Kick-off: child-size research humanoid, first prototype

We need a child-size humanoid robot for our own experiments on how movement and perception develop together. This first version has a head with two moving camera eyes, a waist, two legs, and a left arm that ends at the wrist. The right arm, hands and covers come later. We build five a year.

What it must do:
- Stand, squat, sit and step on the spot. At most 1.1 m tall and 20 kg, so that two people can lift it. Both feet must fit on our 270 x 225 mm bathroom scale, on which it is weighed.
- Bend hips and knees by 110 degrees, the waist 70 forward and the elbow 90. Leg joints reach 100 degrees a second.
- Hold 0.5 kg, 60 mm beyond the wrist's mounting face. Later robots will crawl, so the end of the forearm must take a quarter of the robot's weight for a few seconds, with the arm moving fore and aft.
- Turn the head 45 degrees each way. The eyes look up and down together, and turn sideways separately by 40 degrees each way. A knock on the head must not strip the neck's drives.
- Know the positions of legs, waist, shoulder and elbow at switch-on, without moving.
- Let us replace whatever wears in the leg and waist drives without taking a joint apart.

It works in a dry laboratory for a few hours a day. A tether brings 40 V at up to 800 W, 24 V and 12 V; an outside button cuts the first two. There is no battery. Our stand holds the robot at the back of the pelvis by two M6 bolts, 20 mm apart.

This is a premium instrument: performance comes before cost. The maker is a precision machine shop. There is no money for moulds or dies, and one technician assembles each robot by hand.

## Design

**What the body asks of its joints**

Free movement takes 28 axes: six in each leg, three in the waist, seven in the arm, three in the neck and three for the eyes. The heaviest steady case is a squat. With the ankle at its limit of 42 degrees, the knee stands 213 x sin 42 = 143 mm in front of the ankle. I expect about 17 kg in all, of which 13.7 kg is above the knees. Each knee then holds 13.7 x 9.81 / 2 x 0.143 = 9.6 N m. On one leg it is about 22 N m, which need only last a moment.

A quarter of 20 kg at the end of a 289 mm arm asks 49 N x 0.289 = 14 N m of the shoulder, and 49 x 0.137 = 6.7 N m of the elbow.

**Two drive units for nineteen joints**

A planetary gearhead of 22 mm carries about 1.2 N m at peak and is 28 mm long. Scaled to 40 N m by the cube root, it would be about 70 mm across and 90 long, before its motor. A flat 100:1 strain wave set with a frameless brushless motor fits in 60 x 53.5 mm, so I use that.

The large unit gives 0.3 N m x 100 x 0.7 = 21 N m at 3 A, and 40 at 5.8 A. The small one, 50 x 48.5 mm, is held to its gear's 7.7 N m, and 19 at peak. Nine of each cover everything but the waist yaw, which has the small motor on the large gear. The housings are round, so they are turned from 6061 bar. The output hubs are 7075, except at the shoulder's pitch, where hub and axle are one steel shaft.

**Hips with three axes through one point**

Pitch units on the hip axis would need 2 x 53.5 = 107 mm between the legs, and the pelvis is only 40 mm wide there. They go up and back instead, 78 mm from the axis, and drive by rope from a 25 mm radius to 30. That raises 21 N m to 25. Roll and yaw are direct. Pitch runs in a 40 x 52 x 7 four-point bearing, rated 5.5 kN static against 3.9.

**A waist that shares two motors**

With a roll unit riding on the pitch axis, its 30 mm radius would have to clear the 21 mm radius of the pitch bearings, so the roll axis would lie at least 51 mm up. A rope differential brings it to 32 mm. Its two large units lie face to face across the pelvis, and either movement has both motors. The price is a 1,840 N rope pull and coupled control.

**Knees and ankles**

A small unit straight on the knee gives 7.7 N m, less than the 9.6 needed. A large one would do, but its bought parts weigh 288 g against 144. So the small unit sits in the thigh, 90 mm above the knee, and a 20 to 30 mm rope stage makes 11.5 N m. Ankle pitch works the same way at 20 to 21, and ankle roll is direct, with its unit along the foot.

**An arm driven from the chest**

A yaw unit in the upper arm has no room. The shoulder yoke ends 31.5 mm below the shoulder's centre and the elbow unit begins at 53. Three units therefore lie side by side in the chest. The large one turns pitch directly; two small ones drive roll and yaw by ropes over idlers nested on the pitch axis. Where wheels meet at right angles, each has two steps, one for each rope.

Forearm twist and wrist need little: 0.5 x 9.81 x 0.075 = 0.37 N m, against 0.45 and 0.43 rated. Small gearmotors do that. Two 3 mm rails and a web make one beam of the forearm.

**A neck that slips, eyes that turn apart**

Each neck axis has a gearmotor in a steel sleeve, which is also the axle of the next link in a bronze bushing. A dry clutch with a disc spring is set to slip at 0.9 N m, or 0.25 for pan. That is above the drives' rated torques, 0.8 at most and 0.2 for pan, and below their peaks, 1.04 at least and 0.295 for pan. One motor tilts both eyes and each eye has its own pan motor, all through toothed belts. The eyeballs are printed in resin; five pairs a year pay for no mould.

**Ropes and their ends**

Ropes are 7x19 steel: 2.5 mm at hips and waist, 2 mm at knee, ankle and elbow, 1.5 mm at the shoulder. The hip pulls 46 / 0.030 = 1,530 N, and its rope breaks at 4.9 kN. The knee pulls 27 / 0.030 = 900 N on 3.1 kN. The drums of the legs and waist are at least 20 rope diameters across.

Each rope-driven leg joint has one rope for each direction, in its own groove. A swaged stop goes in from the rim and pulls itself under a lip. A screw in the pulley tensions the pair.

**Limbs as closed channels**

Thigh, shank and upper arm are two 6 mm plates of 7075 with the unit between them, closed in front by a 6061 shell, 2.5 mm thick at the crest. Pressed or cast shells would need tools, and we make only 25 a year. They are hollowed in the solid block, then turned over on soft jaws for the crown. Dowels carry reversing torque between the plates and their blocks.

**Power, sensing and wires**

Ten brushless drivers serve two motors each at most, and three brushed ones serve the gearmotors. The 40 V supply splits into three chains, whose 8 A fuses aren't in the model yet.

Nineteen absolute sensors read the large joints: seven on the joint's axis, twelve beside a ring magnet on the unit's hub. Eyes, forearm and wrist find zero on stop pins. Cables follow the links through 52 screwed nylon clips and cross each joint in one loop.

**Order of assembly and service**

Drive units are closed on the bench. The left half of the pelvis gets its leg, then its hip pitch and waist units. The waist cross goes in, and the right half follows, built up in the same way. Spacer and back plate close the pelvis; the rest of the waist, chest, arm, neck and head come next. Clips that no key reaches later, and the three under drivers' screws, go on early; the rest go on with the harness. The driver boards sit outside the links; three are stacked on the chest, so the lower two come off only after the one above.

**Check against the brief**

- Height: met. 41 + 213 + 224 + 120 + 32 + 193 + 33 + 82 + 52 = 990 mm, and about 1,000 over the head's cables.
- Mass: about 17 kg by estimate (18.5 with the 1.4 kg scale); to be weighed.
- Feet on the scale: met. With the legs upright, the feet are 181 mm across and 149 long with their toe caps.
- Bending: met. Hip 132, knee 125, waist 84, elbow 106 degrees. Past about 100 degrees the hip must not also be drawn inward.
- Leg speed: the axes are laid out for 120 degrees a second or more. At the hip the motor turns at 251 rad/s, which takes 251 x 0.1 = 25 of the 40 V. Speed under load is to be tested.
- Squat: met on two legs with the weight over the ankles, 9.6 N m against 11.5 rated. On one leg only briefly, 22 against 27 peak. Standing, sitting and stepping are to be tested.
- Payload: met at wrist and twist, as above. With arm and wrist stretched out, elbow and shoulder get at most 4.9 x 0.36 = 1.8 N m from it, against 4.5 rated or more; the arm's own weight is still to be added to that.
- Crawling load: met for seconds. Shoulder pitch 14 N m against 16 rated; elbow 6.7, over its rated 5.4 but under its 19 peak.
- Head and eyes: met, 55 and 50 degrees each way. The clutches slip below the drives' peak torque, at 0.9 against 1.04 N m and 0.25 against 0.295, so quick nods may slip too. With the waist bent 70 degrees, neck and head, by estimate 1 kg at 82 mm from the tilt axis, ask up to 1 x 9.81 x 0.082 = 0.8 N m, so near the slip that the head may sink. That and the knock are to be tested; if it sinks, a spring must take part of the head's weight.
- Positions at switch-on: met for all nineteen joints.
- Wearing parts: missed in part. The legs' ropes are changed with the joints assembled, but the waist's tensioned rope needs the front cheek off, and worn gears or bearings mean taking the joint apart. The waist pulley's terminal must be reachable with the cheek on. A window in the cheek isn't enough, as the front bearing partly covers the terminal: a new place for it is to be worked out. Gears and bearings would take new units throughout: may a joint be opened for those?
- Supply: not shown. The tether gives 800 / 40 = 20 A; what the motors draw together in stepping and in rising from a squat must be worked out, and the drivers' currents limited to suit.
- Stand: missed as drawn. The back plate has two 6.6 mm holes 20 mm apart, but cables to the waist driver and the upper body pass close behind them, in the way of the stand's arm. The cables must be led round that arm.
- Cost: not costed.

Weak spots:
- There are no brakes, so the robot folds when the button is pressed. It should hang on its stand for risky trials. When 40 V goes, the drivers short the motors' windings through their lower switches, which the 12 V supply keeps closed, so that it sinks slowly; its speed, and the load on the gears when a fast joint is braked so, are to be worked out and tested. Until then it hangs whenever it is powered. If the 12 V goes too, as when the tether is pulled out, nothing slows its fall. That stays open: brakes, or relays that short the windings without any supply, must be worked out.
- Only hip yaw and waist yaw have hard stops among the large joints; the controller guards the other sixteen. It must also keep the hanging arm off the waist motor. The sixteen need hard stops too, as a runaway joint could tear its ropes and cables. Within its range it can still crush fingers, so hands stay off while 40 V is on.
- An ankle holds 7.7 N m, so on one leg the weight may lie only 7.7 / (17 x 9.81) = 46 mm in front of it for long.
- The shanks' idle plates see an estimated 225 MPa at peak hip yaw torque, and the pelvis halves about 206 at peak hip roll. 6061 yields at 240, hardly above either, so both are of 7075, which yields above 400. Their fatigue life and that of the ropes are to be tested.
- The cable loop beside the right hip stands about 53 mm off the metal and can catch. It must run behind the hip, as on the left.

**Not yet in the model that follows**

- Needed before its release: the buyer's answer on gears and bearings, the trial of the shorted windings, a way to slow the fall without 12 V, the sum of the motors' draw, the arm's own load on elbow and shoulder, the fuses, hard stops, the waist terminal, and the cables at stand and right hip.

design.py (build123d, millimetres) builds the pieces and their assembly, and ends with product, the parts list, where each made piece names the folder of its shop programs. Part 1 of 7:

FILE: design.py
"""ICub humanoid, first prototype: head, waist, two legs and the left arm to the wrist, on a bathroom scale."""

import math
from collections import defaultdict, namedtuple
from contextlib import contextmanager
from functools import cache

from build123d import *


# ---------------------------------------------------------------- skeleton
# A link's origin is on its joint; x is the robot's left, y its back.
SCALE_H, SCALE_AT, SCALE_TURN = 50, (8, -14), -30
SOLE_DROP = 41
SHANK = 213
THIGH = 224
HIP_X = 63
WAIST_Z = 120
WAIST_ROLL_Z = 32
SHOULDER_AT = (110, -5, 143)
SHOULDER_SWEEP = 15
UPPER_ARM = 152
FOREARM = 137
NECK_Z = 193
SWING_Z = 33
EYE_X, EYE_Y, EYE_Z = 34, -54, 82

# Each axis: range from upright, angle as it stands, rated and peak N m, degrees a second.
# At 70% efficiency a large unit gives 21 N m, and 40 at the driver's 5.8 A. A small one is held to its gear's 7.7 N m, and 19 at peak.
# The waist yaw has the small motor on the large gear, which bears all that it gives: 9.8 N m at 2 A, and 28 at 5.8 A. A negative ankle pitch lifts the toe.
# The yaw axes of hips and waist have hard stops. The other axes that have an absolute sensor are kept in their ranges by the controller alone
Motion = namedtuple("Motion", "low high stands rated peak speed")
AXES = {
    "waist pitch": Motion(-22, 84, 0, 32, 46, 120),
    "waist roll": Motion(-39, 39, 3, 28, 30, 120),
    "waist yaw": Motion(-59, 59, 0, 7.7, 27, 150),
    "neck tilt": Motion(-40, 30, 0, 0.8, 0.9, 105),  # the neck's clutches slip at these peaks; its gearmotors reach 1.225, 1.041 and 0.295
    "neck swing": Motion(-70, 60, -17, 0.7, 0.9, 147),
    "neck pan": Motion(-55, 55, 0, 0.2, 0.25, 122),
    "eye tilt": Motion(-35, 15, 0, 0.12, 0.186, 189),
    "eye pan": Motion(-50, 50, -10, 0.05, 0.077, 455),
    "shoulder pitch": Motion(-95, 10, 8, 16, 40, 150),
    "shoulder roll": Motion(0, 160, 11, 5.4, 18, 150),
    "shoulder yaw": Motion(-37, 80, -33, 4.5, 8, 150),
    "elbow": Motion(6, 106, 8, 5.4, 19, 150),
    "forearm twist": Motion(-50, 50, 22, 0.45, 0.65, 120),
    "wrist pitch": Motion(-65, 10, 0, 0.43, 0.65, 90),
    "wrist yaw": Motion(-25, 25, 0, 0.43, 0.65, 45),
    "hip pitch": Motion(-44, 132, 0, 25, 46, 120),
    "hip roll": Motion(-17, 119, 2, 21, 37, 150),
    "hip yaw": Motion(-79, 79, 0, 21, 37, 150),
    "knee": Motion(-125, 23, 0, 11.5, 27, 120),
    "ankle pitch": Motion(-42, 21, 0, 7.7, 12, 150),
    "ankle roll": Motion(-24, 24, -2, 7.7, 11, 150),
}
OVERRUN = 2  # a stop lies so far beyond each end of the range; eyes, forearm and wrist find their zero on theirs
STOP_PIN, STOP_TRACK = 2, 2.5
# A lug on a yaw unit's wall runs in a track in the piece on the hub, so that the joint can't wind up its cables
STOP_LUG_R, STOP_LUG_AT, STOP_LUG_HALF = 21.5, -25, 10  # its middle from the unit's x, and half its length, in degrees
STOP_LUG_W, STOP_LUG_H, LUG_TRACK_W, LUG_TRACK_DEPTH = 3.5, 3, 4, 2.5

# ---------------------------------------------------------------- fits and screws
SLIP = 0.04  # a pilot is so much under its bore
TIGHT = 0.03  # a pressed pin is so much over its hole
SEAT_FIT = 0.02  # N7: the seat of an outer ring of 30 or more is so much under its size; M7, half of it, from 14 on
SHAFT_FIT = 0.008  # k5 to m5, under an inner ring that no shoulders shut in. Other rings are drawn at their nominal sizes
BOND = 0.03  # room for retaining compound round the miniature bearings and the stop pins
DOWEL_FIT = 0.02  # the reamer for a pressed m6 dowel is so much under its size
DOWEL_SLIP = 0.03  # that for its other end is so much over, so that both dowels of a pair go in
LEAD_IN = 0.3
Thread = namedtuple("Thread", "pitch clear head key")
THREADS = {1.6: Thread(0.35, 1.8, 3, 1.5), 2: Thread(0.4, 2.4, 3.8, 1.5), 2.5: Thread(0.45, 2.9, 4.5, 2), 3: Thread(0.5, 3.4, 5.5, 2.5), 4: Thread(0.7, 4.5, 7, 3)}
SUNK_HEAD = 2.24  # ISO 10642, times the thread
BEARINGS = {  # bore, outside, width
    "683": (3, 7, 3), "686": (6, 13, 5), "688": (8, 16, 5), "608": (8, 22, 7), "MR148": (8, 14, 4), "6700": (10, 15, 4), "6900": (10, 22, 6), "6002": (15, 32, 9),
    "6803": (17, 26, 5), "6804": (20, 32, 7), "6805": (25, 37, 7), "6806": (30, 42, 7), "6707": (35, 44, 5), "6708": (40, 50, 6), "6808": (40, 52, 7),
}

# ---------------------------------------------------------------- drive units
# A unit's z is its axis, toward the output; z = 0 is the face that bears on the link's wall.
Unit = namedtuple("Unit", "name d circle bolts bearing ring_top ring_end step cup boss out_circle out_bolts out_screw stator stack rotor")
LARGE = Unit("Large", 60, 54, 8, "6806", -12.5, -17.5, 48, 43, 32, 19.5, 8, 4, 49.2, 12.5, 25)  # size 17 flat strain wave set
SMALL = Unit("Small", 50, 44, 6, "6805", -11.5, -16, 38, 35, 27, 17, 9, 3, 38, 9, 22)  # size 14
RATIO = 100
WALL = 6
HUB_FACE, HUB_WEB = WALL + 1, 3
HUB_PILOT, CUP_PILOT, PILOT_H = 8, 11, 2
BEARING_TOP, BEARING_END = 2, -5
SHAFT_D, SHAFT_FLAT, ROTOR_BORE = 8, 3.4, 10
END_TURNS = 3
CAP_T, CAP_BOSS, CAP_BOSS_H = 3, 35, 5
LEAD_NOTCH = 6
MAGNET_D, MAGNET_H = 6, 2.5
CUP_FLOOR, NUT_RING_T = BEARING_END - 2, 3
HUB_MAGNET_Z, HUB_MAGNET_H = 3, 3
SENSOR_Z, SENSOR_W = 3.2, 5  # the hub sensor's groove in the link's wall

# ---------------------------------------------------------------- ropes: diameters, and radii to their centre lines
# way and bend: width and radius of the channel that leads a rope into a wheel; stop: the sleeve that is swaged on its end.
# All but the tendon are 7x19 of grade 2160. They break at 4.9, 3.1 and 1.76 kN, which is 2.6 times their peak pull or more.
# Each heavy rope has a groove of its own, wide enough for 8% over size, and both its fittings grip it over 8 diameters.
Rope = namedtuple("Rope", "d groove way bend stop_d stop_l")
HEAVY_ROPE = Rope(2.5, 2.8, 2.8, 7, 5, 20)  # hip 1530 N, waist 1840 N
ROPE = Rope(2, 2.3, 2.5, 5.5, 4, 16)  # knee and elbow 900 N, ankle 570 N
ARM_ROPE = Rope(1.5, 4, 1.7, 4.5, 3, 4)  # shoulder 670 N
TENDON = Rope(0.7, 2, 1.3, 2, 2.4, 2.4)  # wrist 35 N
SPOOL_GROOVE, SPOOL_LANE = 5.2, 1.2  # a shoulder drum makes more than a turn, so three strands lie side by side; its fittings lie so far off the middle
DRUM_R, SHOULDER_DRUM_R, HIP_DRUM_R, WAIST_DRUM_R = 20, 20, 25, 29
HIP_PULLEY_R, KNEE_PULLEY_R, JOINT_PULLEY_R = 30, 30, 21
DRUM_CLOCK = {"hip pitch": 120, "waist": -90, "shoulder roll": 10, "shoulder yaw": 260}  # so that no rope runs off its anchor within the range
RIB = 0.8  # beside and between the two grooves of a wheel
DRUM_T, LARGE_DRUM_T = (2 * rope.groove + 3 * RIB for rope in (ROPE, HEAVY_ROPE))
DRUM_MID, LARGE_DRUM_MID = HUB_FACE + DRUM_T / 2, HUB_FACE + LARGE_DRUM_T / 2
LONG_DRUM_MID = DRUM_MID + WALL + 0.5
# A heavy rope's stop is put in from the wheel's rim, and pulls itself under a lip: no wheel comes off for a new rope.
DRUM_ANCHOR, MID_WRAP, STOP_LIP = 275, 135, 2.5
# One rope of a pair ends in a swaged terminal, which a screw draws along a pocket in the pulley; that tensions both.
TERMINAL_AF, TERMINAL_HEAD, TERMINAL_THREAD, TERMINAL_DEPTH, TAKE_UP = 5.5, 8, 7.5, 3.1, 3
DRAW_WALL, DRAW_WALL_T, PULLEY_BORE = 12, 3, 5.5
KEEPER = 3, 5.6, 0.4  # a washer that keeps the screw captive in its wall while the rope is slack
# A light rope runs through a hollow screw, which pushes its stop back from a hexagon sleeve.
Adjuster = namedtuple("Adjuster", "name rope af sleeve head travel")
ROPE_ADJUSTER = Adjuster("Rope adjuster", ARM_ROPE, 4, 4.5, 1.5, 2)
TENDON_ADJUSTER = Adjuster("Tendon adjuster", TENDON, 3, 3.5, 1, 1.5)

# ---------------------------------------------------------------- boards
DRIVER_L, DRIVER_W, BOARD_T = 58, 42, 1.6
DRIVER_HOLES = [(u, v) for u in (-25, 25) for v in (-17, 17)]
DRIVER_HOLE_D = 2.7
DRIVER_LIFT, STACK_STEP, HEAD_LIFT = 4, 15, 9
ENCODER_D, ENCODER_T, ENCODER_HOLE_D = 28, 1, 2.2
ENCODER_HOLES = [(-10.5, 0), (10.5, 0)]
ENCODER_PORT = (-1, 7.5, "+X")
BOARD_END, BOARD_SIDE = DRIVER_L / 2, DRIVER_W / 2  # a port: the mouth of a socket, and the way it faces
BRUSHLESS_PORTS = {"in": (-BOARD_END, 7.2, "-X"), "out": (-BOARD_END, -7.2, "-X"), "motor 1": (BOARD_END, 7.4, "+X"), "motor 2": (BOARD_END, -7.4, "+X"),
                   "encoder 1": (-4, BOARD_SIDE, "+Y"), "encoder 2": (-4, -BOARD_SIDE, "-Y"), "encoder 3": (-13.5, BOARD_SIDE, "+Y"), "encoder 4": (-13.5, -BOARD_SIDE, "-Y")}
BRUSHED_PORTS = {"in": (-BOARD_END, 0, "-X"), "out": (BOARD_END, 0, "+X"), "motor 1": (14, BOARD_SIDE, "+Y"), "motor 2": (14, -BOARD_SIDE, "-Y"), "motor 3": (-14, BOARD_SIDE, "+Y"), "motor 4": (-14, -BOARD_SIDE, "-Y"),
                 "sensor 1": (-3.7, -BOARD_SIDE, "-Y"), "sensor 2": (3.7, -BOARD_SIDE, "-Y"), "sensor 3": (0, BOARD_SIDE, "+Y")}

# ---------------------------------------------------------------- pelvis and waist
PELVIS_IN, PELVIS_OUT, PELVIS_BACK = 12, 20, 79  # a rope's terminal passes between the two hip pulleys
HIP_BEARING, HIP_EYE_R = "6808", 33  # static rating 5.5 kN, against 3.9 with pitch and roll both at their peak
RETAINER_T, RETAINER_SEAT, RETAINER_BEVEL = 2, 1.5, (3, 1)  # thickness, level of its screws' heads, width and depth of its bevel
HIP_MOTOR = (48, 62)  # y, z
PELVIS_BOSS, PELVIS_BOSS_R, PELVIS_BOSS_END = (-5, 60), 20, 40
HOOD_FRONT, HOOD_BACK, HOOD_LOW, HOOD_END = 3, 24, 48.5, 68  # the wall in front of a hip pitch unit
SPACER_ENDS = (-8, 53), (-2, 67)
WAIST_FACE = 38
HIP_ROPE_X = PELVIS_IN + WALL - LARGE_DRUM_MID
BACK_PLATE_T, PELVIS_BOARDS, WAIST_BOARD_PROUD = 5, (-44, 0, 44), 6
SOCKET_D, SOCKET_L, SOCKET_X, SOCKET_Z = 18, 22, 22, 2
TONGUE_HALF, TONGUE_END = SOCKET_X + 14, SOCKET_Z - 14  # the part of the back plate that holds the sockets
BACK_HALF, BACK_LOW, BACK_TOP = 66, 32, 92  # the part that holds the drivers
LUG_X, LUG_END = 60, 26  # its lower corners reach down, to take a cable clip's pillar below the drivers' screws
STAND_HOLES, STAND_HOLE_D = [(0, 2), (0, 22)], 6.6  # for the two M6 bolts of a stand
CROSS_HALF, CROSS_R, CROSS_TOP_R = 22, 24.5, 12.5
WAIST_CHEEK, WAIST_YAW_FACE, WAIST_HALF = 34.5, 64, 24
# With all three waist axes at their peak, the idler and the worse side of the cross carry 2.7 kN, the front of the yoke 2.3.
WAIST_BEARING, WAIST_FRONT_BEARING = "6806", "6002"  # static ratings 3.6 and 2.85 kN
CHEEK_BOSS_D, CHEEK_BOSS_H = 38, 4.5
WAIST_REAR_BEARING, REAR_BOSS_D, REAR_BOSS_H, REAR_BOSS_BORE = "6803", 32, 3, 14  # the boss carries the roll encoder behind that bearing
WAIST_BACK = WAIST_CHEEK + WALL + REAR_BOSS_H
WAIST_MAGNET = WAIST_BACK - 0.6
WAIST_FLANGE = 0.25  # where a drum and the pulley pass each other, their flanges stand only so far over the rope's middle

# ---------------------------------------------------------------- hip
HIP_ROLL_FACE, HIP_CHEEK, HIP_YAW_FACE, HIP_HALF = -24, 31, -87, 27
BRACKET_IN, BRACKET_HALF = -31, 24
HIP_NECK, HIP_HEAD = 20, 23  # half width and top of the front cheek, which passes the pelvis's boss as the leg is raised
HIP_CROWN = ((25, 25, -30, -37), (0, 27.5, -31, -44), (-25, 23.5, -31.5, -44.5), (-50, 22.5, -31.5, -44.5), (-75, 27.5, -31, -43), (-95, 31, -31, -41))  # rows like those of a limb's shell
HIP_BOSS_D, HIP_BOSS_Y, HIP_BALL_R = 36, -21, 46  # the bosses end on a ball about the hip, which passes the pelvis at any angle
HIP_CAP_D, HIP_CAP_SEAT, HIP_CAP_T, HIP_CAP_POST = 30, -40.5, 3.5, 11.5
HIP_WINGS = ((-93, 27, 33, 33), (-80, 26, 39, 35), (-62, 21, 43, 35.5), (-48, 17, 41, 34.5))  # z, half width at the cheeks, reach inward and outward
HIP_WING_TOP, HIP_WING_GAP, HIP_WING_ARCHES = -49, 12, ((-1, 18, 46), (1, 36, 52))  # from the side, each wing is an arch: its side, radius and half span
RIGHT_ROLL_CLOCK = 90  # the right bracket is a left one turned over; its unit is turned so far, so that its leads leave upward too
TRUNNION_X = PELVIS_OUT - HIP_X
TRUNNION_CLOCK = -35  # the hip's pulley is turned so far, to keep both ropes on its rim over the whole range

# ---------------------------------------------------------------- thigh, shank and upper arm: two plates with a unit between them
DRIVE_X, IDLE_X = 18, -27  # inner faces of the plates
LIMB_HALF = WALL - IDLE_X
SIDE_GAP = 0.5
EYE_R, DRIVE_EYE_R = 20, 22  # round end of a plate or block
JOINT_BEARING, JOINT_BEARING_X = "6805", 16  # static rating 2.6 kN, against 1.2 from the rope
BLOCK_X = JOINT_BEARING_X - SIDE_GAP
DRIVE_HALF = SMALL.d / 2 + 1
SHELL_T, SHELL_SEAT_T, SHELL_BACK = 2.5, 1.5, 8  # the wall at the crest, and under a screw's head; toward the flanks it thins to 1.6
SHELL_ROOM = -EYE_R - 0.5  # inside, the flanks are flat as far as the idle plate's edge
SHELL_PORT = 10  # half width of the opening for the motor encoder's lead
IDLE_RECESS, IDLE_PORT = 3.8, 24  # a leg's idle plate carries the hip yaw's torque, so a web goes on behind the recess for the unit's cap, round a port for that lead
# A shell's rows: z, half width, and y where the crown begins and at its crest. notches: half width, z from and to, radius. holes: x, z, diameter.
Casing = namedtuple("Casing", "rows notches holes")
THIGH_SHELL = Casing(((-95, 35.5, -19, -37), (-130, 35.5, -19, -38), (-171, 35, -20, -36)), ((19, -181, -151, 7),), ((0, -135, 7),))
SHANK_SHELL = Casing(((-26, 36, -17.5, -41), (-62, 37, -15, -45), (-115, 35.8, -18, -40), (-160, 34.2, -22.5, -34)),
                     ((11, -62, -16, 7), (20.5, -190, -135, 20)), tuple((x, z, 3.2) for x in (-5, 5) for z in (-69, -127)))
ARM_SHELL = Casing(((-35, 35, -20, -35), (-55, 36, -17.5, -41), (-80, 36, -17.5, -41), (-114, 35, -20, -35)), ((19, -140, -96, 14),), ((-18, -50, 7), (-12, -74, 24)))
SHIN_TONGUE = -133, -28  # the shank shell's flanks end at this z, and sweep forward to this y at its tip
# clocks: the pulley is turned so far on a right and on a left limb, to keep both ropes on its rim over the whole range.
Limb = namedtuple("Limb", "name top motor length pulley clocks drive_screws idle_screws shell_screws shell board board_edge drive_dowel idle_dowel")
SHANK_SCREWS_AT, ARM_SCREWS_AT = ((-11, -58), (11, -58), (0, -48)), ((-14, -41), (14, -41))
THIGH_LIMB = Limb("Thigh", HIP_YAW_FACE - HUB_FACE, -134, THIGH, KNEE_PULLEY_R, (-60, 0), ((-14, -100), (14, -100)), ((-7.5, -100), (7.5, -100)), (-101, -165), THIGH_SHELL, -134, DRIVE_HALF, (21.5, -100), (15.5, -100))
SHANK_LIMB = Limb("Shank", -42, -100, SHANK, JOINT_PULLEY_R, (0, 0), SHANK_SCREWS_AT, SHANK_SCREWS_AT, (-69, -127), SHANK_SHELL, -148, 18, (12, -48), (12, -48))
ARM_LIMB = Limb("Upper arm", -35, -78, UPPER_ARM, JOINT_PULLEY_R, (60, -60), ARM_SCREWS_AT, ARM_SCREWS_AT, (-48, -109), ARM_SHELL, -78, DRIVE_HALF, (6.5, -41), (6.5, -41))
SHANK_BOARD_PROUD = 6  # the shank's driver stands so much further off, so that its motor leads pass over the ankle's ropes
TOP_BLOCK_T = 12
KNEE_R, KNEE_FLUTE_R, KNEE_FLUTE = 18, 7, 2
PULLEY_SCREW_X = 27
PIN_DEPTH = 8

# ---------------------------------------------------------------- foot
FOOT_FACE, FOOT_BLOCK_END, TOE_END, HEEL = -34, -48, -94, 55
FOOT_R, SOLE_T = 27.5, 7
TOE_SCREW_Y = -57

# ---------------------------------------------------------------- chest and shoulder
DECK_Z = WAIST_YAW_FACE + HUB_FACE
DECK_TOP = DECK_Z + WALL
SHOULDER = Pos(SHOULDER_AT) * Rot(0, 0, -SHOULDER_SWEEP)
SHOULDER_FACE, SHOULDER_BLOCK_END, BARREL_SEAM = -57, -80, -92
ROLL_MOTOR, YAW_MOTOR = (-56, -44.5), (43, -38.5)  # from the pitch axis
BLOCK_R = 27.5
BELLY, BELLY_BORE, SEAM_GAP = (-34.5, SHOULDER_AT[2] + ROLL_MOTOR[1]), 51.6, 0.2  # the right half of the lower barrel
CHIN_FRONT, CHIN_BACK, CHIN_DROP, BARREL_HEEL = -22, -14, 36.5, 17  # from the barrel's axis: the lip in front of the waist yoke, and the step for the deck
RECESS_L, RECESS_W, RECESS_FLOOR, RECESS_X = 20, 8.5, -15, (-23, -69)  # in each half's chin
CHEST_RIGHT, CHEST_INNER, CHEST_FRONT, CHEST_BACK, CHEST_TOP = -36, -7, -18, 22, 173.5
STERNUM_HALF, STERNUM_END, STERNUM_RIB_W, STERNUM_RIB_H = 22, 132, 4, 2
STERNUM_HOLES, STERNUM_HOLE_D = [(-6, 142), (6, 142)], 3.4
CHEST_BOARDS, DECK_BACK = (-15, 70), 100
HUB_WAY = 10.6  # half width of the channel in the chest block through which the waist yaw's output screws go in
# Where two wheels meet at right angles, each has two steps: one for the rope of each direction. A step's radius on one wheel is its level on the other.
ROLL_STEPS, YAW_STEPS, ARM_STEPS = (27, 29), (18.75, 20.75), (14.75, 16.75)
ROLL_IDLER_R, YAW_IDLER_R = 31, 20.75
EDGE = ARM_ROPE.d / 2 - 0.1  # a step runs on so far past its rope's middle: each step fences the rope of the other, with 0.1 between them
SHOULDER_FLAT, STEPPED_TOP = 6.5, 24
STEPPED_HUB_D, STEPPED_HUB_END = 17, 9  # the hub holds the stepped idler's second bearing
IDLER_SPACER = 10.1, 11  # bore and outside of the sleeves beside that bearing's inner ring
IDLER_SLIDE = 0.01  # g6: the idlers' inner rings slide on the shaft, between its shoulder and a circlip
CIRCLIP_GROOVE_D, CIRCLIP_GROOVE_W, CIRCLIP_T, CIRCLIP_BAND, CIRCLIP_LUG, CIRCLIP_EYE = 16.2, 1.1, 1, 2.3, 3.8, 1.7  # DIN 471, 17 x 1
SHOULDER_FRONT, SHOULDER_REAR, SHOULDER_BACK = -30, 25, 33
SHOULDER_PIN_END, SHOULDER_MAGNET = 29, SHOULDER_BACK - 0.6
YOKE_TOP, YOKE_END, YOKE_HALF, REAR_EYE_R = -23, -31.5, 25, 21
FRONT_EYE_R, FRONT_CREST, FRONT_DOME_R, ROLL_FLANGE_T = 15, (0, -39.5, -8), 90, 2.5
ROLL_WINDOWS, ROLL_WINDOW_R, ROLL_WINDOW_W = (48, 90, 132), 20.5, 6.5
ARM_BEARING, ARM_RETAINER_T = "6805", 2.5  # its outer ring is shut in between the yoke's lip and a bolted retainer

# ---------------------------------------------------------------- gearmotors: z = 0 is the gearhead's face
Gearmotor = namedtuple("Gearmotor", "gear_d gear_l motor_d motor_l pilot shaft shaft_l circle screws")
TILT_MOTOR = Gearmotor(22, 28, 17, 24, 10, 4, 8, 17, 4)
SWING_MOTOR = TILT_MOTOR._replace(motor_d=22)
PAN_MOTOR = Gearmotor(16, 29, 17, 17, 6, 3, 8, 12, 2)
TWIST_MOTOR = Gearmotor(17, 33, 17, 24, 6, 4, 10, 12, 2)  # the neck tilt's motor through 250:1; the gearhead bears 0.5 N m, and 0.7 at peak
EYE_TILT_MOTOR = Gearmotor(14, 32, 13, 21, 5, 3, 10, 10.5, 2)
EYE_PAN_MOTOR = EYE_TILT_MOTOR._replace(gear_l=28)
FLAT = 0.4  # depth of the flat on a shaft
FACE_WALL = 2

# ---------------------------------------------------------------- forearm and wrist
ELBOW_R, TWIST_FACE, CUP_TOP, CUP_END = 19, -26, -21, -42
RAIL_IN, RAIL_T, RAIL_TOP, RAIL_NECK = 15, 3, -30, 12
RAIL_HALF, RAIL_SLOT_X, RAIL_SLOT_W, RAIL_SLOT_ENDS = 18.5, 9.5, 8, (-67, -91)  # two slots leave three parallel bars
CUFF_HALF, CUFF_TOP, CUFF_END = 21, -96, -113  # the block above the wrist
WEB_T, WEB_TOP = 6, -63
CROSS_BARREL_R, FLANGE_HUB_D, FLANGE_HUB_L = 18, 17, 11
FLANGE_WASHER = 3.2, 7, 0.5  # ISO 7089; it shuts in the inner rings of the flange's two bearings
WRIST_MOTOR = (8.5, -53)
CAPSTAN_R, WRIST_R, TENDON_Y = 6, 12, 23.5
# One wrist pulley is fitted turned round. With its tendon's ends here, 25 degrees of each stay on the rim of either pulley at the stops.
TENDON_ENDS, CAPSTAN_CLOCKS = (139, 222), (140, 30)
WRIST_STEPS, FLANGE_STEPS = (9.5, 10.5), (19, 21)
WRIST_EDGE, WRIST_PIN_L = TENDON.d / 2 - 0.1, 50
FLANGE_FACE = WRIST_STEPS[0] - WRIST_EDGE
TWIST_STOP_R, PITCH_STOP_R, YAW_STOP_R = 17.15, 6.5, 10.5

# ---------------------------------------------------------------- neck and head
Module = namedtuple("Module", "name motor sleeve bush r rider spring")
NECK_MODULE = Module("Neck", TILT_MOTOR, 24, 26, 15, 36, 0.86)  # up to 270 N on dry faces: the nut is set for a slip at 0.9 N m
PAN_MODULE = Module("Pan", PAN_MOTOR, 19, 21, 13, 30, 0.98)  # up to 100 N: set for 0.25 N m
EAR_T, EAR_GAP, RIDER_FLAT, RIDER_HALF = 6, 0.2, 17, 13
RIDER_TOP = FACE_WALL - EAR_T - EAR_GAP
CLUTCH_FACE, CLUTCH_D, DRIVEN_T, NUT_H, CLUTCH_THREAD = 8.5, 20, 2.5, 4, 8
SPRING_Z = CLUTCH_FACE + DRIVEN_T
CLUTCH_END, LOCK_R = SPRING_Z + NUT_H + 1, 1.9
RING_Z, RING_H, RING_BORE, RING_D = CLUTCH_FACE - 1, 1.5, 21, 25
PAN_FACE = 68
NECK_BASE_T, NECK_PLINTH_T, NECK_PLINTH_X = 4, 2, (-35, 29)
NECK_WALLS, NECK_WALL_T, NECK_WINDOW = ((-31, -7), (24, -4)), 5, (5, 17, -12.5, 4.2)  # y and top of each wall; a window's ends in x, its z and height
NECK_RIB_Y, NECK_GROOVES, NECK_GROOVE_FLOOR = 22, ((3, 6), (10, 13)), 19  # across the tilt carrier
EYEBALL_D, LENS_D, CAMERA_D = 38, 14, 22
CRADLE_TOP, CRADLE_END, CRADLE_IN, CRADLE_OUT, PIVOT_END = -20, -26, 7, 57, 2.5
PAN_MOTOR_AT = (13.3, 24)  # from the eye: a belt of 45 teeth
TILT_MOTOR_DROP = 52.8  # a belt of 70 teeth
PULLEY_D, PULLEY_W, BELT_W, BELT_T = 11.1, 6, 3.2, 0.7  # MXL, 18 teeth
HEAD_YOKE_IN, HEAD_YOKE_OUT, HEAD_TOP, HEAD_END = 57.5, 61.5, -38, -44
TILT_MOTOR_FACE = -6.5
HEAD_WINDOW = (0, -13), (0, -20), 5  # in each arm of the head's yoke: its ends, and its width
BELT_RELIEF_AT, BELT_RELIEF_D = (48, 3, -33), 8  # in the back of each arm, for the pan belt as the eyes look up
T_BAR_X, T_BAR_Y, T_BAR_Z = (-48, -43), (-14, -8), (-53, -30)  # the head of the T in which the frame's bar ends, under the right eye
SIDE_ARM_T = 3
SIDE_PLATE_AT, SIDE_PLATE_D = (-5, -9), 28
EYE_CHEEK_AT, EYE_CHEEK_D, EYE_CHEEK_Y, EYE_CHEEK_T = (50, -17), 25, -17, 3
EYE_CHEEK_SLOT = (47, -19), (52, -12), 7
EYE_PAN_STOP_R, EYE_TILT_STOP_R = 7, 6.5
FIN_HALF, SPINE_HALF = 1.5, 5
SPINE_FRONT = -17

# ---------------------------------------------------------------- cable clips: bought nylon P-clips, each on one screw
CLIP_STRAP, CLIP_W, CLIP_HOLE_D = 0.8, 6, 2.7
CLIP_TAB = 2 * CLIP_STRAP
CLIP_WASHER = 2.7, 6, 0.5  # ISO 7089; where a board's screw holds a clip, tab and washer take up that screw's greater length
PILLAR_STUD = 5  # a hole for a clip takes a pillar's stud, or the shorter thread of the clip's own screw
SHOULDER_CLIP_X, SHOULDER_CLIP_FLAT = SHOULDER_FACE + WALL / 2, 32.3  # on a flat on top of the pitch unit's barrel
FIN_CLIP_AT, FIN_BOSS_D = (108, -10), 8  # on a boss, for the fin is too thin to be tapped
HEAD_BOARDS, CAMERA_BOARDS, IMU_AT = (23, 31), (88, 26), (108, -22)  # y, z from the eye axis


# ================================================================ sketches and features
WAYS = {sign + name: Vector(way) * (1 if sign == "+" else -1) for sign in "+-" for name, way in zip("XYZ", ((1, 0, 0), (0, 1, 0), (0, 0, 1)))}
ORIGIN = (0, 0)


def plane(axis, level):
    """The sketch plane across an axis; its coordinates are (y, z), (x, z) or (x, y)."""
    return {"X": Plane.YZ.offset(level), "Y": Plane.XZ.offset(-level), "Z": Plane.XY.offset(level)}[axis]


def facing(way, level, at=ORIGIN, turn=0):
    """A place on that plane, with its z pointing the way given."""
    on = plane(way[1], level)
    return Plane(on.from_local_coords(at), x_dir=on.x_dir, z_dir=WAYS[way]).location * Rot(0, 0, turn)


def polar(r, angle, about=ORIGIN):
    return about[0] + r * math.cos(math.radians(angle)), about[1] + r * math.sin(math.radians(angle))


def circle_of(d, count, start=0):
    return [polar(d / 2, start + 360 * k / count) for k in range(count)]


def disc(d, at=ORIGIN):
    return Face(Wire.make_circle(d / 2, Plane(Vector(at))))


def outline(*corners):
    """A polygon; a third number at a corner rounds it."""
    ends = []
    for k, corner in enumerate(corners):
        p = Vector(corner[:2])
        a, b = ((Vector(corners[(k + step) % len(corners)][:2]) - p).normalized() for step in (-1, 1))
        r, half = corner[2] if len(corner) > 2 else 0, math.radians(a.get_angle(b)) / 2
        ends.append([p + a * (r / math.tan(half)), p + (a + b).normalized() * (r / math.sin(half) - r), p + b * (r / math.tan(half))] if r else [p])
    edges = []
    for here, there in zip(ends, ends[1:] + ends[:1]):
        if len(here) > 1:
            edges.append(Edge.make_three_point_arc(*here))
        if (here[-1] - there[0]).length > 1e-6:
            edges.append(Edge.make_line(here[-1], there[0]))
    return Face(Wire(edges))


def rect(u0, u1, v0, v1, r=0):
    return outline((u0, v0, r), (u1, v0, r), (u1, v1, r), (u0, v1, r))


def hull(*circles):
    """What a taut band encloses, led anticlockwise round circles (u, v, r); r = 0 is a corner, a negative r a hollow."""
    pairs = list(zip(circles, circles[1:] + circles[:1]))
    normals = [math.degrees(math.atan2(b[1] - a[1], b[0] - a[0]) - math.acos((a[2] - b[2]) / math.dist(a[:2], b[:2]))) for a, b in pairs]
    edges = []
    for k, (a, b) in enumerate(pairs):
        if a[2]:
            wrap = (normals[k] - normals[k - 1]) % 360 - (360 if a[2] < 0 else 0)
            edges.append(Edge.make_three_point_arc(*(polar(a[2], normals[k - 1] + wrap * t, a) for t in (0, 0.5, 1))))
        edges.append(Edge.make_line(polar(a[2], normals[k], a), polar(b[2], normals[k], b)))
    return Face(Wire(edges))


def slot(a, b, width):
    return hull((*a, width / 2), (*b, width / 2))


def arc_slot(r, middle, half, width):
    """A slot round the origin, whose ends lie so many degrees to each side of its middle."""
    edges = [Edge.make_three_point_arc(*(polar(r + s * width / 2, middle + k * half) for k in (-1, 0, 1))) for s in (1, -1)]
    for s in (1, -1):
        end = middle + s * half
        edges.append(Edge.make_three_point_arc(*(polar(width / 2, end + s * k, polar(r, end)) for k in (0, 90, 180))))
    return Face(Wire(edges))


def stop_track(name, r, middle, pin=STOP_PIN, width=STOP_TRACK, half=0):
    """The slot whose ends an axis's stop pin meets, or a lug that reaches so many degrees to each side."""
    play = math.degrees((width - pin) / 2 / r)
    return arc_slot(r, middle, (AXES[name].high - AXES[name].low) / 2 + OVERRUN + half - play, width)


def mid_travel(motion):
    return (motion.low + motion.high) / 2


def pad(axis, start, end, *sketches, mode=Mode.ADD):
    """Extrudes sketches along an axis, from one level to another."""
    extrude([plane(axis, start) * sketch for sketch in sketches], end - start, dir=WAYS["+" + axis], mode=mode)


def pocket(axis, start, end, *sketches):
    pad(axis, start, end, *sketches, mode=Mode.SUBTRACT)


def trim(axis, sketch):
    """Keeps what lies inside a second outline."""
    pad(axis, -300, 300, sketch, mode=Mode.INTERSECT)


def crown(z, half, shoulder, crest, back):
    """A section across z: two straight flanks from the back, closed in front by half an ellipse."""
    arch = Edge.make_ellipse(half, shoulder - crest, Plane((0, shoulder, z)), 180, 360)
    return Face(Wire([arch, *Wire.make_polygon([(half, shoulder, z), (half, back, z), (-half, back, z), (-half, shoulder, z)], close=False).edges()]))


def mirrored(shape, about=Plane.YZ):
    with BuildPart() as part:
        add(shape)
        mirror(about=about, mode=Mode.REPLACE)
    return part.part


def section_of(corners):
    """Half a section from corners (diameter, z); a third number chamfers the corner."""
    points = [Vector(c[0] / 2, c[1]) for c in corners]
    cut = []
    for k, (corner, p) in enumerate(zip(corners, points)):
        cut += [p + (points[(k + step) % len(points)] - p).normalized() * corner[2] for step in (-1, 1)] if len(corner) > 2 else [p]
    return Plane.XZ * Face(Wire.make_polygon(cut))


def turn(*corners):
    revolve(section_of(corners), Axis.Z)


def sink(places, *corners):
    """Cuts a round tool of that section at each place."""
    tool = Solid.revolve(section_of([(0, corners[0][1]), *corners, *([(0, corners[-1][1])] if corners[-1][0] else [])]), 360, Axis.Z)
    with Locations(*places):
        add(tool, mode=Mode.SUBTRACT)


def bore(place, *steps, lead=LEAD_IN):
    """A stepped bore under a place: (diameter, depth), ..., with a lead-in at its mouth."""
    corners, top = [(steps[0][0] + 2 * lead, 0)] if lead else [], -lead
    for d, depth in steps:
        corners, top = corners + [(d, top), (d, -depth)], -depth
    sink([place], *corners)


def seat_of(bearing):
    outside = BEARINGS[bearing][1]
    return outside + (-SEAT_FIT if outside >= 30 else -SEAT_FIT / 2 if outside >= 14 else BOND)


def bearing_seat(place, bearing, through):
    """A seat for the outer ring, with a shoulder that touches that ring only."""
    _, outside, width = BEARINGS[bearing]
    bore(place, (seat_of(bearing), width), *([(outside - (2 if outside > 10 else 1.4), through)] if through > width else []))


def groove(r, rope, middle):
    """The corners of a rope's groove in a wheel's section, with z rising."""
    floor, rim, half = land_of(r, rope), rim_of(r, rope), rope.groove / 2
    return [(rim, middle - half), (floor, middle - half), (floor, middle + half), (rim, middle + half)]


def track_of(rope, middle, side):
    """The level of a wheel's upper (1) or lower (-1) groove."""
    return middle + side * (rope.groove + RIB) / 2


def face_of(rope, middle, side):
    return middle + side * (rope.groove + 1.5 * RIB)


def two_grooves(r, rope, middle):
    """The corners of the rim of a wheel for two heavy ropes, from face to face."""
    rim = rim_of(r, rope)
    return [(rim, face_of(rope, middle, -1)), *groove(r, rope, track_of(rope, middle, -1)), *groove(r, rope, track_of(rope, middle, 1)), (rim, face_of(rope, middle, 1))]


def steps(radii, rope, faces):
    """The corners of a wheel's steps, from the smallest on. faces: the level at which each begins, and the last one ends."""
    return [(land_of(r, rope), z) for r, *ends in zip(radii, faces, faces[1:]) for z in ends]


def land_of(r, rope):
    return 2 * r - rope.d


def rim_of(r, rope):
    return 2 * r + min(rope.d, 2)


# A rope's end leaves its track at radius r, anticlockwise if sense is 1, and bends on to a chord. The chord's middle lies at offset and angle.
# It is milled from the wheel's face: the channel down to floor, and the pocket round a fitting whose axis is at level.
End = namedtuple("End", "rope r sense offset angle face floor level")


def rope_end(rope, r, sense, angle, face, track, offset=None):
    """An end whose fitting lies in the plane of its track, or just under the face; with no offset, close under the land."""
    inward = math.copysign(1, track - face)
    depth = max(abs(track - face), rope.stop_d / 2)
    floor = min(depth + rope.d / 2, abs(track - face) + 0.9 * rope.d)
    return End(rope, r, sense, offset or (land_of(r, rope) - rope.stop_d) / 2 - 0.9, angle, face, face + inward * floor, face + inward * depth)


def rope_bend(end):
    """What the rope lies on: the land's radius, the angle at which it leaves that, the bend's radius, and the corner that the bend rounds on the chord's wall."""
    land, bend, wall = land_of(end.r, end.rope) / 2 + 0.05, end.rope.bend - end.rope.d / 2, end.offset - end.rope.way / 2
    leave = math.acos((wall - bend) / (land - bend))
    return land, -math.degrees(leave), bend, (wall, (wall * math.cos(leave) - land) / math.sin(leave))


def pocket_at(end, start, stop, corners, axis="Z"):
    """Cuts an outline whose u is across the end's chord, and whose v runs with the rope."""
    pocket(axis, start, stop, Rot(0, 0, end.angle) * outline(*[(u, v * end.sense, *r) for u, v, *r in corners]))


def rope_way(end, axis="Z"):
    """The channel from the track to the chord: the rope lies on its round side, and meets no edge."""
    way, (land, angle, bend, (wall, knee)) = end.rope.way, rope_bend(end)
    mouth, lip = polar(way / 2 + 0.1, angle - 90, polar(land, angle)), (wall + way, -math.sqrt(land ** 2 - (wall + way) ** 2))
    corners = [(wall, 0), (wall, knee, bend), (*mouth, way / 2), polar(land, angle, mouth), (2 * lip[0], 2 * lip[1]), lip, (wall + way, 0)]
    pocket_at(end, end.face, end.floor, corners, axis)


def fitting_pocket(end, width, height, length, axis="Z"):
    floor = end.level + math.copysign(height / 2, end.level - end.face)
    pocket(axis, end.face, floor, Rot(0, 0, end.angle) * rect(end.offset - width / 2, end.offset + width / 2, -length / 2, length / 2, min(end.rope.way / 2, 0.85)))


def anchor(end, stops=1, axis="Z"):
    """A fixed end: its stop bears on the end wall of a pocket. A pocket may take the stops of two ropes, back to back."""
    rope_way(end, axis)
    fitting_pocket(end, end.rope.stop_d + 0.1, end.rope.stop_d + 0.1, stops * end.rope.stop_l + 0.4, axis)


def rim_end(rope, r, sense, angle, middle, side):
    """The fixed end of a heavy rope, in the plane of a wheel's upper (1) or lower (-1) groove."""
    level = track_of(rope, middle, side)
    return End(rope, r, sense, r - rope.stop_d, angle, face_of(rope, middle, side), level - side * (rope.stop_d / 2 - 0.05), level)


def stop_nose(end):
    return -0.4 * end.rope.stop_l


def rim_anchor(end):
    """The groove sinks round a bend to a chord, and widens there to a seat that is open to the rim. The stop's nose lies under the seat's lip."""
    (land, angle, bend, knee), far, nose = rope_bend(end), 2 * end.r, stop_nose(end)
    inside, outside = (end.offset + s * (end.rope.stop_d / 2 + 0.05) for s in (-1, 1))
    start = polar(2, angle - 90, polar(land, angle))
    pocket_at(end, end.level - end.rope.groove / 2, end.level + end.rope.groove / 2, [(knee[0], 0), (*knee, bend), start, (far, start[1]), (far, 0)])
    pocket_at(end, end.face, end.floor, [(inside, far), (inside, nose, 0.85), (outside, nose, 0.85), (outside, nose + STOP_LIP), (far, nose + STOP_LIP), (far, far)])


def adjuster_room(adjuster, stops=1):
    return adjuster.sleeve + adjuster.head + adjuster.travel + stops * adjuster.rope.stop_l


def adjuster_seat(end, adjuster, stops=1, axis="Z"):
    """An end that is tensioned: the pocket's sides keep the adjuster's sleeve from turning."""
    rope_way(end, axis)
    fitting_pocket(end, adjuster.af + 0.1, adjuster.af / math.cos(math.radians(30)) + 0.1, adjuster_room(adjuster, stops), axis)


def draw_screw(place):
    """place: on the pulley's face, over the middle of the terminal's chord, with its y toward the screw."""
    return screws("Cap", 3, 10, DRAW_WALL_T, "+Y", DRAW_WALL + DRAW_WALL_T, [(0, -TERMINAL_DEPTH)]).moved(place)


def terminal_seat(rope, r, top, offset=0):
    """The upper rope's channel, the pocket that keeps its terminal from turning, the wall that the screw bears on, and an open slot through which a ball-ended key slants past the rope."""
    plan, seat, half = Pos(-offset, 0), DRAW_WALL + DRAW_WALL_T, TERMINAL_AF / 2 + 0.05
    room = [(half, DRAW_WALL - TAKE_UP - TERMINAL_HEAD - rope.stop_l - 1, 1.25), (half, DRAW_WALL - 2.6), (4.1, DRAW_WALL - 2.6, 1.25), (4.1, DRAW_WALL, 1.25)]
    key = [(4.2, seat, 1.25), (4.2, seat + 3.2, 1.2), (3, seat + 3.2), (3, 40)]
    rope_way(End(rope, r, -1, offset, 180, top, top - TERMINAL_DEPTH - rope.groove / 2, top - TERMINAL_DEPTH))
    pocket("Z", top - 2 * TERMINAL_DEPTH, top, *(plan * outline(*side, *[(-c[0], *c[1:]) for c in side[::-1]]) for side in (room, key)))
    clear(draw_screw(plan * Pos(0, 0, top)))


# ================================================================ screw patterns
class Screws(namedtuple("Screws", "kind size length grip seats")):
    """Equal screws. Each seat lies under a head, z toward it; grip is what the screw passes before its thread begins."""

    def moved(self, place):
        return self._replace(seats=[place * seat for seat in self.seats])


def screws(kind, size, length, grip, way, level, points):
    return Screws(kind, size, length, grip, [facing(way, level, at) for at in points])


def clear(pattern, deep=0, through=None):
    """Clearance holes: countersunk for such heads, or counterbored so deep."""
    thread, end = THREADS[pattern.size], -(through or pattern.grip)
    head = SUNK_HEAD * pattern.size if pattern.kind == "Countersunk" else thread.head + 0.5
    cone = (head - thread.clear) / 2 if pattern.kind == "Countersunk" else 0
    sink(pattern.seats, *([(head, deep)] if deep else []), *([(head, 0)] if deep or cone else []), (thread.clear, -cone), (thread.clear, end))


def tap(pattern, through=None):
    """Tapped holes: through so thick a wall, or blind with room for the tap's lead."""
    d, pitch, top = pattern.size, THREADS[pattern.size].pitch, -pattern.grip
    thread_end = -pattern.length - 1.6 * pitch
    floor = thread_end - 1.6 * pitch
    blind = [(d, thread_end), (d - pitch, thread_end), (d - pitch, floor), (0, floor - (d - pitch) / 2 * math.tan(math.radians(20)))]
    sink(pattern.seats, (d, top), *([(d, top - through)] if through else blind))


class Dowels(namedtuple("Dowels", "d length depth seats")):
    """Equal dowels, ISO 2338. Each seat lies in the face of the piece that the dowel is pressed so deep into, z out of it."""

    def moved(self, place):
        return self._replace(seats=[place * seat for seat in self.seats])


def dowels(d, length, depth, way, level, points):
    return Dowels(d, length, depth, [facing(way, level, at) for at in points])


def dowel_seats(pattern, through=None):
    for seat in pattern.seats:
        bore(seat, (pattern.d + (BOND if pattern.d == STOP_PIN else -DOWEL_FIT), through or pattern.depth + 0.5))


def dowel_holes(pattern, through=None):
    """Reamed to a slip fit, in the piece that the dowels locate."""
    for seat in pattern.seats:
        bore(seat * Rot(180, 0, 0), (pattern.d + DOWEL_SLIP, through or pattern.length - pattern.depth + 1))


def motor_end(unit):
    """Where the motor housing meets the end cap."""
    return stack_top(unit) - unit.stack - END_TURNS - 2


def stack_top(unit):
    return unit.ring_end - 10


def cap_face(unit):
    return motor_end(unit) - CAP_T


def mount_screws(unit):
    seat = WALL - 3.2
    return screws("Cap", 3, 25, seat - unit.ring_end, "+Z", seat, circle_of(unit.circle, unit.bolts, 180 / unit.bolts))


def output_screws(unit):
    seat = HUB_FACE + HUB_WEB
    return screws("Cap", unit.out_screw, 20, seat - BEARING_END, "+Z", seat, circle_of(unit.out_circle, unit.out_bolts, 180 / unit.out_bolts))

def cap_screws(unit):
    return screws("Countersunk", 2, 6, CAP_T, "-Z", cap_face(unit), circle_of((unit.d + unit.stator) // 2, 3, 60))


def face_screws(motor):
    return screws("Countersunk", 2, 5, FACE_WALL, "+Z", FACE_WALL, circle_of(motor.circle, motor.screws, 90))


def block_screws(limb, side):
    level = DRIVE_X + 2 if side > 0 else IDLE_X - 2
    return screws("Cap", 4, 10, 2, "+X" if side > 0 else "-X", level, limb.drive_screws if side > 0 else limb.idle_screws)


def block_dowels(limb, side):
    y, z = limb.drive_dowel if side > 0 else limb.idle_dowel
    return dowels(4, 10, 5, "+X" if side > 0 else "-X", DRIVE_X if side > 0 else IDLE_X, [(-y, z), (y, z)])


def shell_screws(limb, side):
    spacer = LIMB_HALF - DRIVE_X - WALL if side > 0 else 0
    return screws("Button", 3, 16 if spacer else 6, SHELL_SEAT_T + spacer, "+X" if side > 0 else "-X", side * (LIMB_HALF + SHELL_SEAT_T), [(0, z) for z in limb.shell_screws])


def limb_board(limb, way="+Y"):
    return facing(way, WAYS[way].Y * limb.board_edge, ((DRIVE_X + IDLE_X) / 2, limb.board))


def hip_cheek_screws(way):
    return screws("Cap", 3, 8, 2.8, way, WAYS[way].Y * (HIP_CHEEK + 2.8), [(x, HIP_YAW_FACE - 2.4) for x in (-16, 0, 16)])


def hip_cheek_dowels(way):
    return dowels(4, 10, 5, way, WAYS[way].Y * HIP_CHEEK, [(x, HIP_YAW_FACE - 2) for x in (-23, 23)])


def waist_cheek_screws(way):
    return screws("Cap", 3, 8, 2.8, way, WAYS[way].Y * (WAIST_CHEEK + 2.8), [(x, WAIST_YAW_FACE + 2.4) for x in (-12.5, -5.5, 5.5, 12.5)])


def waist_cheek_dowels(way):
    return dowels(4, 10, 5, way, WAYS[way].Y * WAIST_CHEEK, [(x, WAIST_YAW_FACE + 2) for x in (-19.5, 19.5)])


def yoke_screws(way):
    level = SHOULDER_REAR + 2 if way == "+Y" else SHOULDER_FRONT - 2
    return screws("Cap", 3, 8, 2, way, level, [(x, (YOKE_TOP + YOKE_END) / 2) for x in (-20.5, -13, 13, 20.5)])


def sleeve_screw(module):
    return screws("Set", 3, 3, 0, "+X", module.sleeve / 2 + 3, [(0, RIDER_TOP - module.rider - EAR_GAP - EAR_T / 2)])


def shaft_screw(motor, z):
    """A set screw on the flat of a gearmotor's shaft."""
    return screws("Set", motor.shaft, motor.shaft, 0, "+X", 1.5 * motor.shaft - FLAT, [(0, z)])


def tap_to_axis(pattern, outside, inside):
    """The tapped hole of a sunk set screw: from so far above its top to so far below."""
    sink(pattern.seats, (pattern.size, outside), (pattern.size, -inside))


# Where the units and modules lie in their links. A unit's leads leave toward its x.
WAIST_UNIT = facing("-X", WAIST_FACE, (0, WAIST_Z))
HIP_PITCH_UNIT = facing("-X", PELVIS_IN + WALL, HIP_MOTOR, -45)
WAIST_YAW_UNIT = facing("+Z", WAIST_YAW_FACE, turn=157.5)
HIP_ROLL_UNIT = facing("-Y", HIP_ROLL_FACE, turn=135)
HIP_YAW_UNIT = facing("-Z", HIP_YAW_FACE)
HIP_CAP_PLACE = facing("-Y", HIP_CAP_SEAT)
FOOT_UNIT = facing("+Y", FOOT_FACE, turn=90)
PITCH_UNIT = facing("+X", SHOULDER_FACE, turn=45)
ROLL_UNIT = facing("+X", SHOULDER_FACE, ROLL_MOTOR)
YAW_UNIT = facing("+X", SHOULDER_FACE, YAW_MOTOR, 60)
# The way in which a hub sensor's lead leaves, from its unit's x. The other large joints have an encoder board on their own axis.
SENSOR_AT = {"waist pitch": 0, "waist yaw": 0, "hip pitch": -45, "hip roll": -135, "hip yaw": 0, "ankle roll": -60, "shoulder pitch": 0, "shoulder yaw": -60}
NECK_FACE = NECK_MODULE.rider / 2 - RIDER_TOP
TILT_PLACE = facing("+X", NECK_FACE)
SWING_PLACE = facing("-Y", -NECK_FACE)
PAN_PLACE = facing("+Z", PAN_FACE, turn=180)
TWIST_PLACE = facing("-Z", TWIST_FACE)
WRIST_MOTOR_PLACE = facing("-Y", FACE_WALL - RAIL_IN - RAIL_T, WRIST_MOTOR)
EYES = Pos(0, EYE_Y, EYE_Z)
EYE_TILT_PLACE = facing("+X", TILT_MOTOR_FACE, (0, -TILT_MOTOR_DROP), 90)
CHEST_STACK = facing("+Z", DECK_TOP, CHEST_BOARDS, -90)

ENCODER_SCREWS = screws("Cap", 2, 4, ENCODER_T, "+Z", ENCODER_T, ENCODER_HOLES)
DRIVER_SCREWS = screws("Cap", 2.5, 10, DRIVER_LIFT + BOARD_T, "+Z", DRIVER_LIFT + BOARD_T, DRIVER_HOLES)
RETAINER_SCREWS = screws("Countersunk", 2.5, 8, RETAINER_SEAT, "+Z", RETAINER_SEAT, circle_of(58.5, 6, 30))  # none lies in the neck between eye and boss
TRUNNION_SCREWS = screws("Cap", 4, 20, 12, "+Z", 12, [polar(14, side + angle) for side in (0, 180) for angle in (-50, 0, 50)])
PULLEY_SCREWS = screws("Cap", 3, 16, PULLEY_SCREW_X - JOINT_BEARING_X, "+Z", PULLEY_SCREW_X, [polar(8.5, side + angle) for side in (0, 180) for angle in (-30, 30)])
ARM_SCREWS = screws("Cap", 3, 16, 10.5, "-Z", YOKE_END - 11.5, circle_of(17, 6))
ARM_RETAINER_SCREWS = screws("Countersunk", 2.5, 8, ARM_RETAINER_T, "+Z", ARM_RETAINER_T, circle_of(42.5, 6, 30))
CUP_SCREWS = screws("Cap", 4, 10, BEARING_END - CUP_FLOOR, "-Z", CUP_FLOOR, circle_of(LARGE.out_circle, LARGE.out_bolts, 180 / LARGE.out_bolts))
SPACER_SCREWS = screws("Cap", 4, 16, 9, "+X", PELVIS_IN + 9, SPACER_ENDS)
BACK_SCREWS = screws("Countersunk", 3, 10, BACK_PLATE_T, "+Y", PELVIS_BACK + BACK_PLATE_T, [(s * (PELVIS_IN + PELVIS_OUT) / 2, z) for s in (1, -1) for z in (43, 81)])
WAIST_PULLEY_SCREWS = screws("Countersunk", 4, 12, WALL, "-Y", -WAIST_CHEEK - WALL, circle_of(48, 4))
SOLE_SCREWS = screws("Countersunk", 3, 12, SOLE_T, "-Z", -SOLE_DROP, [(x, y) for x in (-21, 21) for y in (-43, -33)])
TOE_SCREW = screws("Set", 2, 2.5, 0, "+Y", FOOT_R, [(0, TOE_SCREW_Y - FOOT_FACE)])
HIP_CAP_SCREW = screws("Countersunk", 3, 8, HIP_CAP_T, "+Z", HIP_CAP_T, [ORIGIN])
SHOULDER_BLOCK_SCREWS = screws("Countersunk", 4, 12, WALL, "-Z", DECK_Z - SHOULDER_AT[2], [(x, y) for x in (-72, -58) for y in (-14, 11)])
CHEST_BLOCK_SCREWS = screws("Countersunk", 4, 12, WALL, "-Z", DECK_Z, [(-31, 2), (-31, 15)])
STERNUM_SCREWS = screws("Cap", 3, 8, 2.8, "-Y", CHEST_FRONT - 2.8, [(-11.5, z) for z in (149, 161)])
NECK_SCREWS = screws("Countersunk", 3, 8, NECK_BASE_T, "+Z", CHEST_TOP + NECK_BASE_T, [(-13, 16), (-13, -14), (14, CHEST_FRONT - 3)])
DRIVEN_SCREWS = screws("Cap", 2.5, 20, CLUTCH_FACE + DRIVEN_T - RIDER_TOP, "+Z", CLUTCH_FACE + DRIVEN_T, [(x, 14.5) for x in (-11, 11)])
LOCK_SCREWS = screws("Cap", 1.6, 4, 1.5, "+Z", CLUTCH_END + 1.5, [(-LOCK_R, 0), (LOCK_R, 0)])
HEAD_SCREWS = screws("Cap", 3, 10, 4, "-Y", -RIDER_FLAT - 4, [(x, 49) for x in (-9.5, 9.5)])
SPINE_SCREWS = screws("Cap", 3, 10, HEAD_TOP - HEAD_END, "-Z", HEAD_END, [(0, -13.5), (0, 24)])
MOUNT_SCREWS = screws("Cap", 2.5, 10, 4, "-Z", HEAD_END - 4, [(-8, y) for y in (-14.5, 14.5)])
SIDE_ARM_SCREWS = screws("Cap", 2.5, 8, SIDE_ARM_T, "-X", T_BAR_X[0] - SIDE_ARM_T, [(y, (HEAD_TOP + HEAD_END) / 2) for y in (-3, 3)])
EYE_CHEEK_SCREWS = screws("Countersunk", 2, 6, EYE_CHEEK_T, "-Y", EYE_CHEEK_Y - EYE_CHEEK_T, [((HEAD_YOKE_IN + HEAD_YOKE_OUT) / 2, z) for z in (-5, -13)])
RAIL_SCREWS = screws("Cap", 2.5, 8, RAIL_T, "-Y", -RAIL_IN - RAIL_T, [(x, -37) for x in (-5.5, 5.5)])
WEB_SCREWS = screws("Cap", 2.5, 8, RAIL_T, "-Y", -RAIL_IN - RAIL_T, [(0, z) for z in (-68, -88, -108)])
FLANGE_SCREW = screws("Button", 3, 6, FLANGE_WASHER[2], "+Z", FLANGE_HUB_L + FLANGE_WASHER[2], [ORIGIN])
TILT_SHAFT_SCREW = screws("Set", 3, 3, 0, "+Z", 6 - FLAT, [(CRADLE_IN + 3, 0)])
CAMERA_HOLES = [(CAMERA_BOARDS[0] + u, CAMERA_BOARDS[1] + v) for u, v in ((-27, -20), (27, 20))]
IMU_SCREWS = screws("Cap", 3, 8, 2 * FIN_HALF, "-X", -FIN_HALF, [(IMU_AT[0] + u, IMU_AT[1] + 12) for u in (-12, 12)])

# Dowels carry the torque between bolted pieces, and line up their bearing seats
TRUNNION_DOWELS = dowels(4, 10, 5, "+Z", 0, circle_of(28, 2, 90))
PULLEY_DOWELS = dowels(3, 10, 4.5, "+Z", JOINT_BEARING_X, circle_of(19, 2))
SPACER_DOWEL = dowels(5, 24, 9, "+X", PELVIS_IN, [PELVIS_BOSS])
BACK_DOWELS = dowels(3, 10, 5, "+Y", PELVIS_BACK, [(s * (PELVIS_IN + WALL / 2), HIP_MOTOR[1]) for s in (1, -1)])
WAIST_PULLEY_DOWELS = dowels(4, 10, 6, "-Y", -WAIST_CHEEK, [(x, -8) for x in (-22, 22)])
WEB_DOWELS = dowels(3, 10, 7, "-Y", -RAIL_IN, [(0, z) for z in (-78, -98)])
TWIST_STOP = dowels(STOP_PIN, 6, 3, "-Z", CUP_TOP + 1, [(-TWIST_STOP_R, 0)])
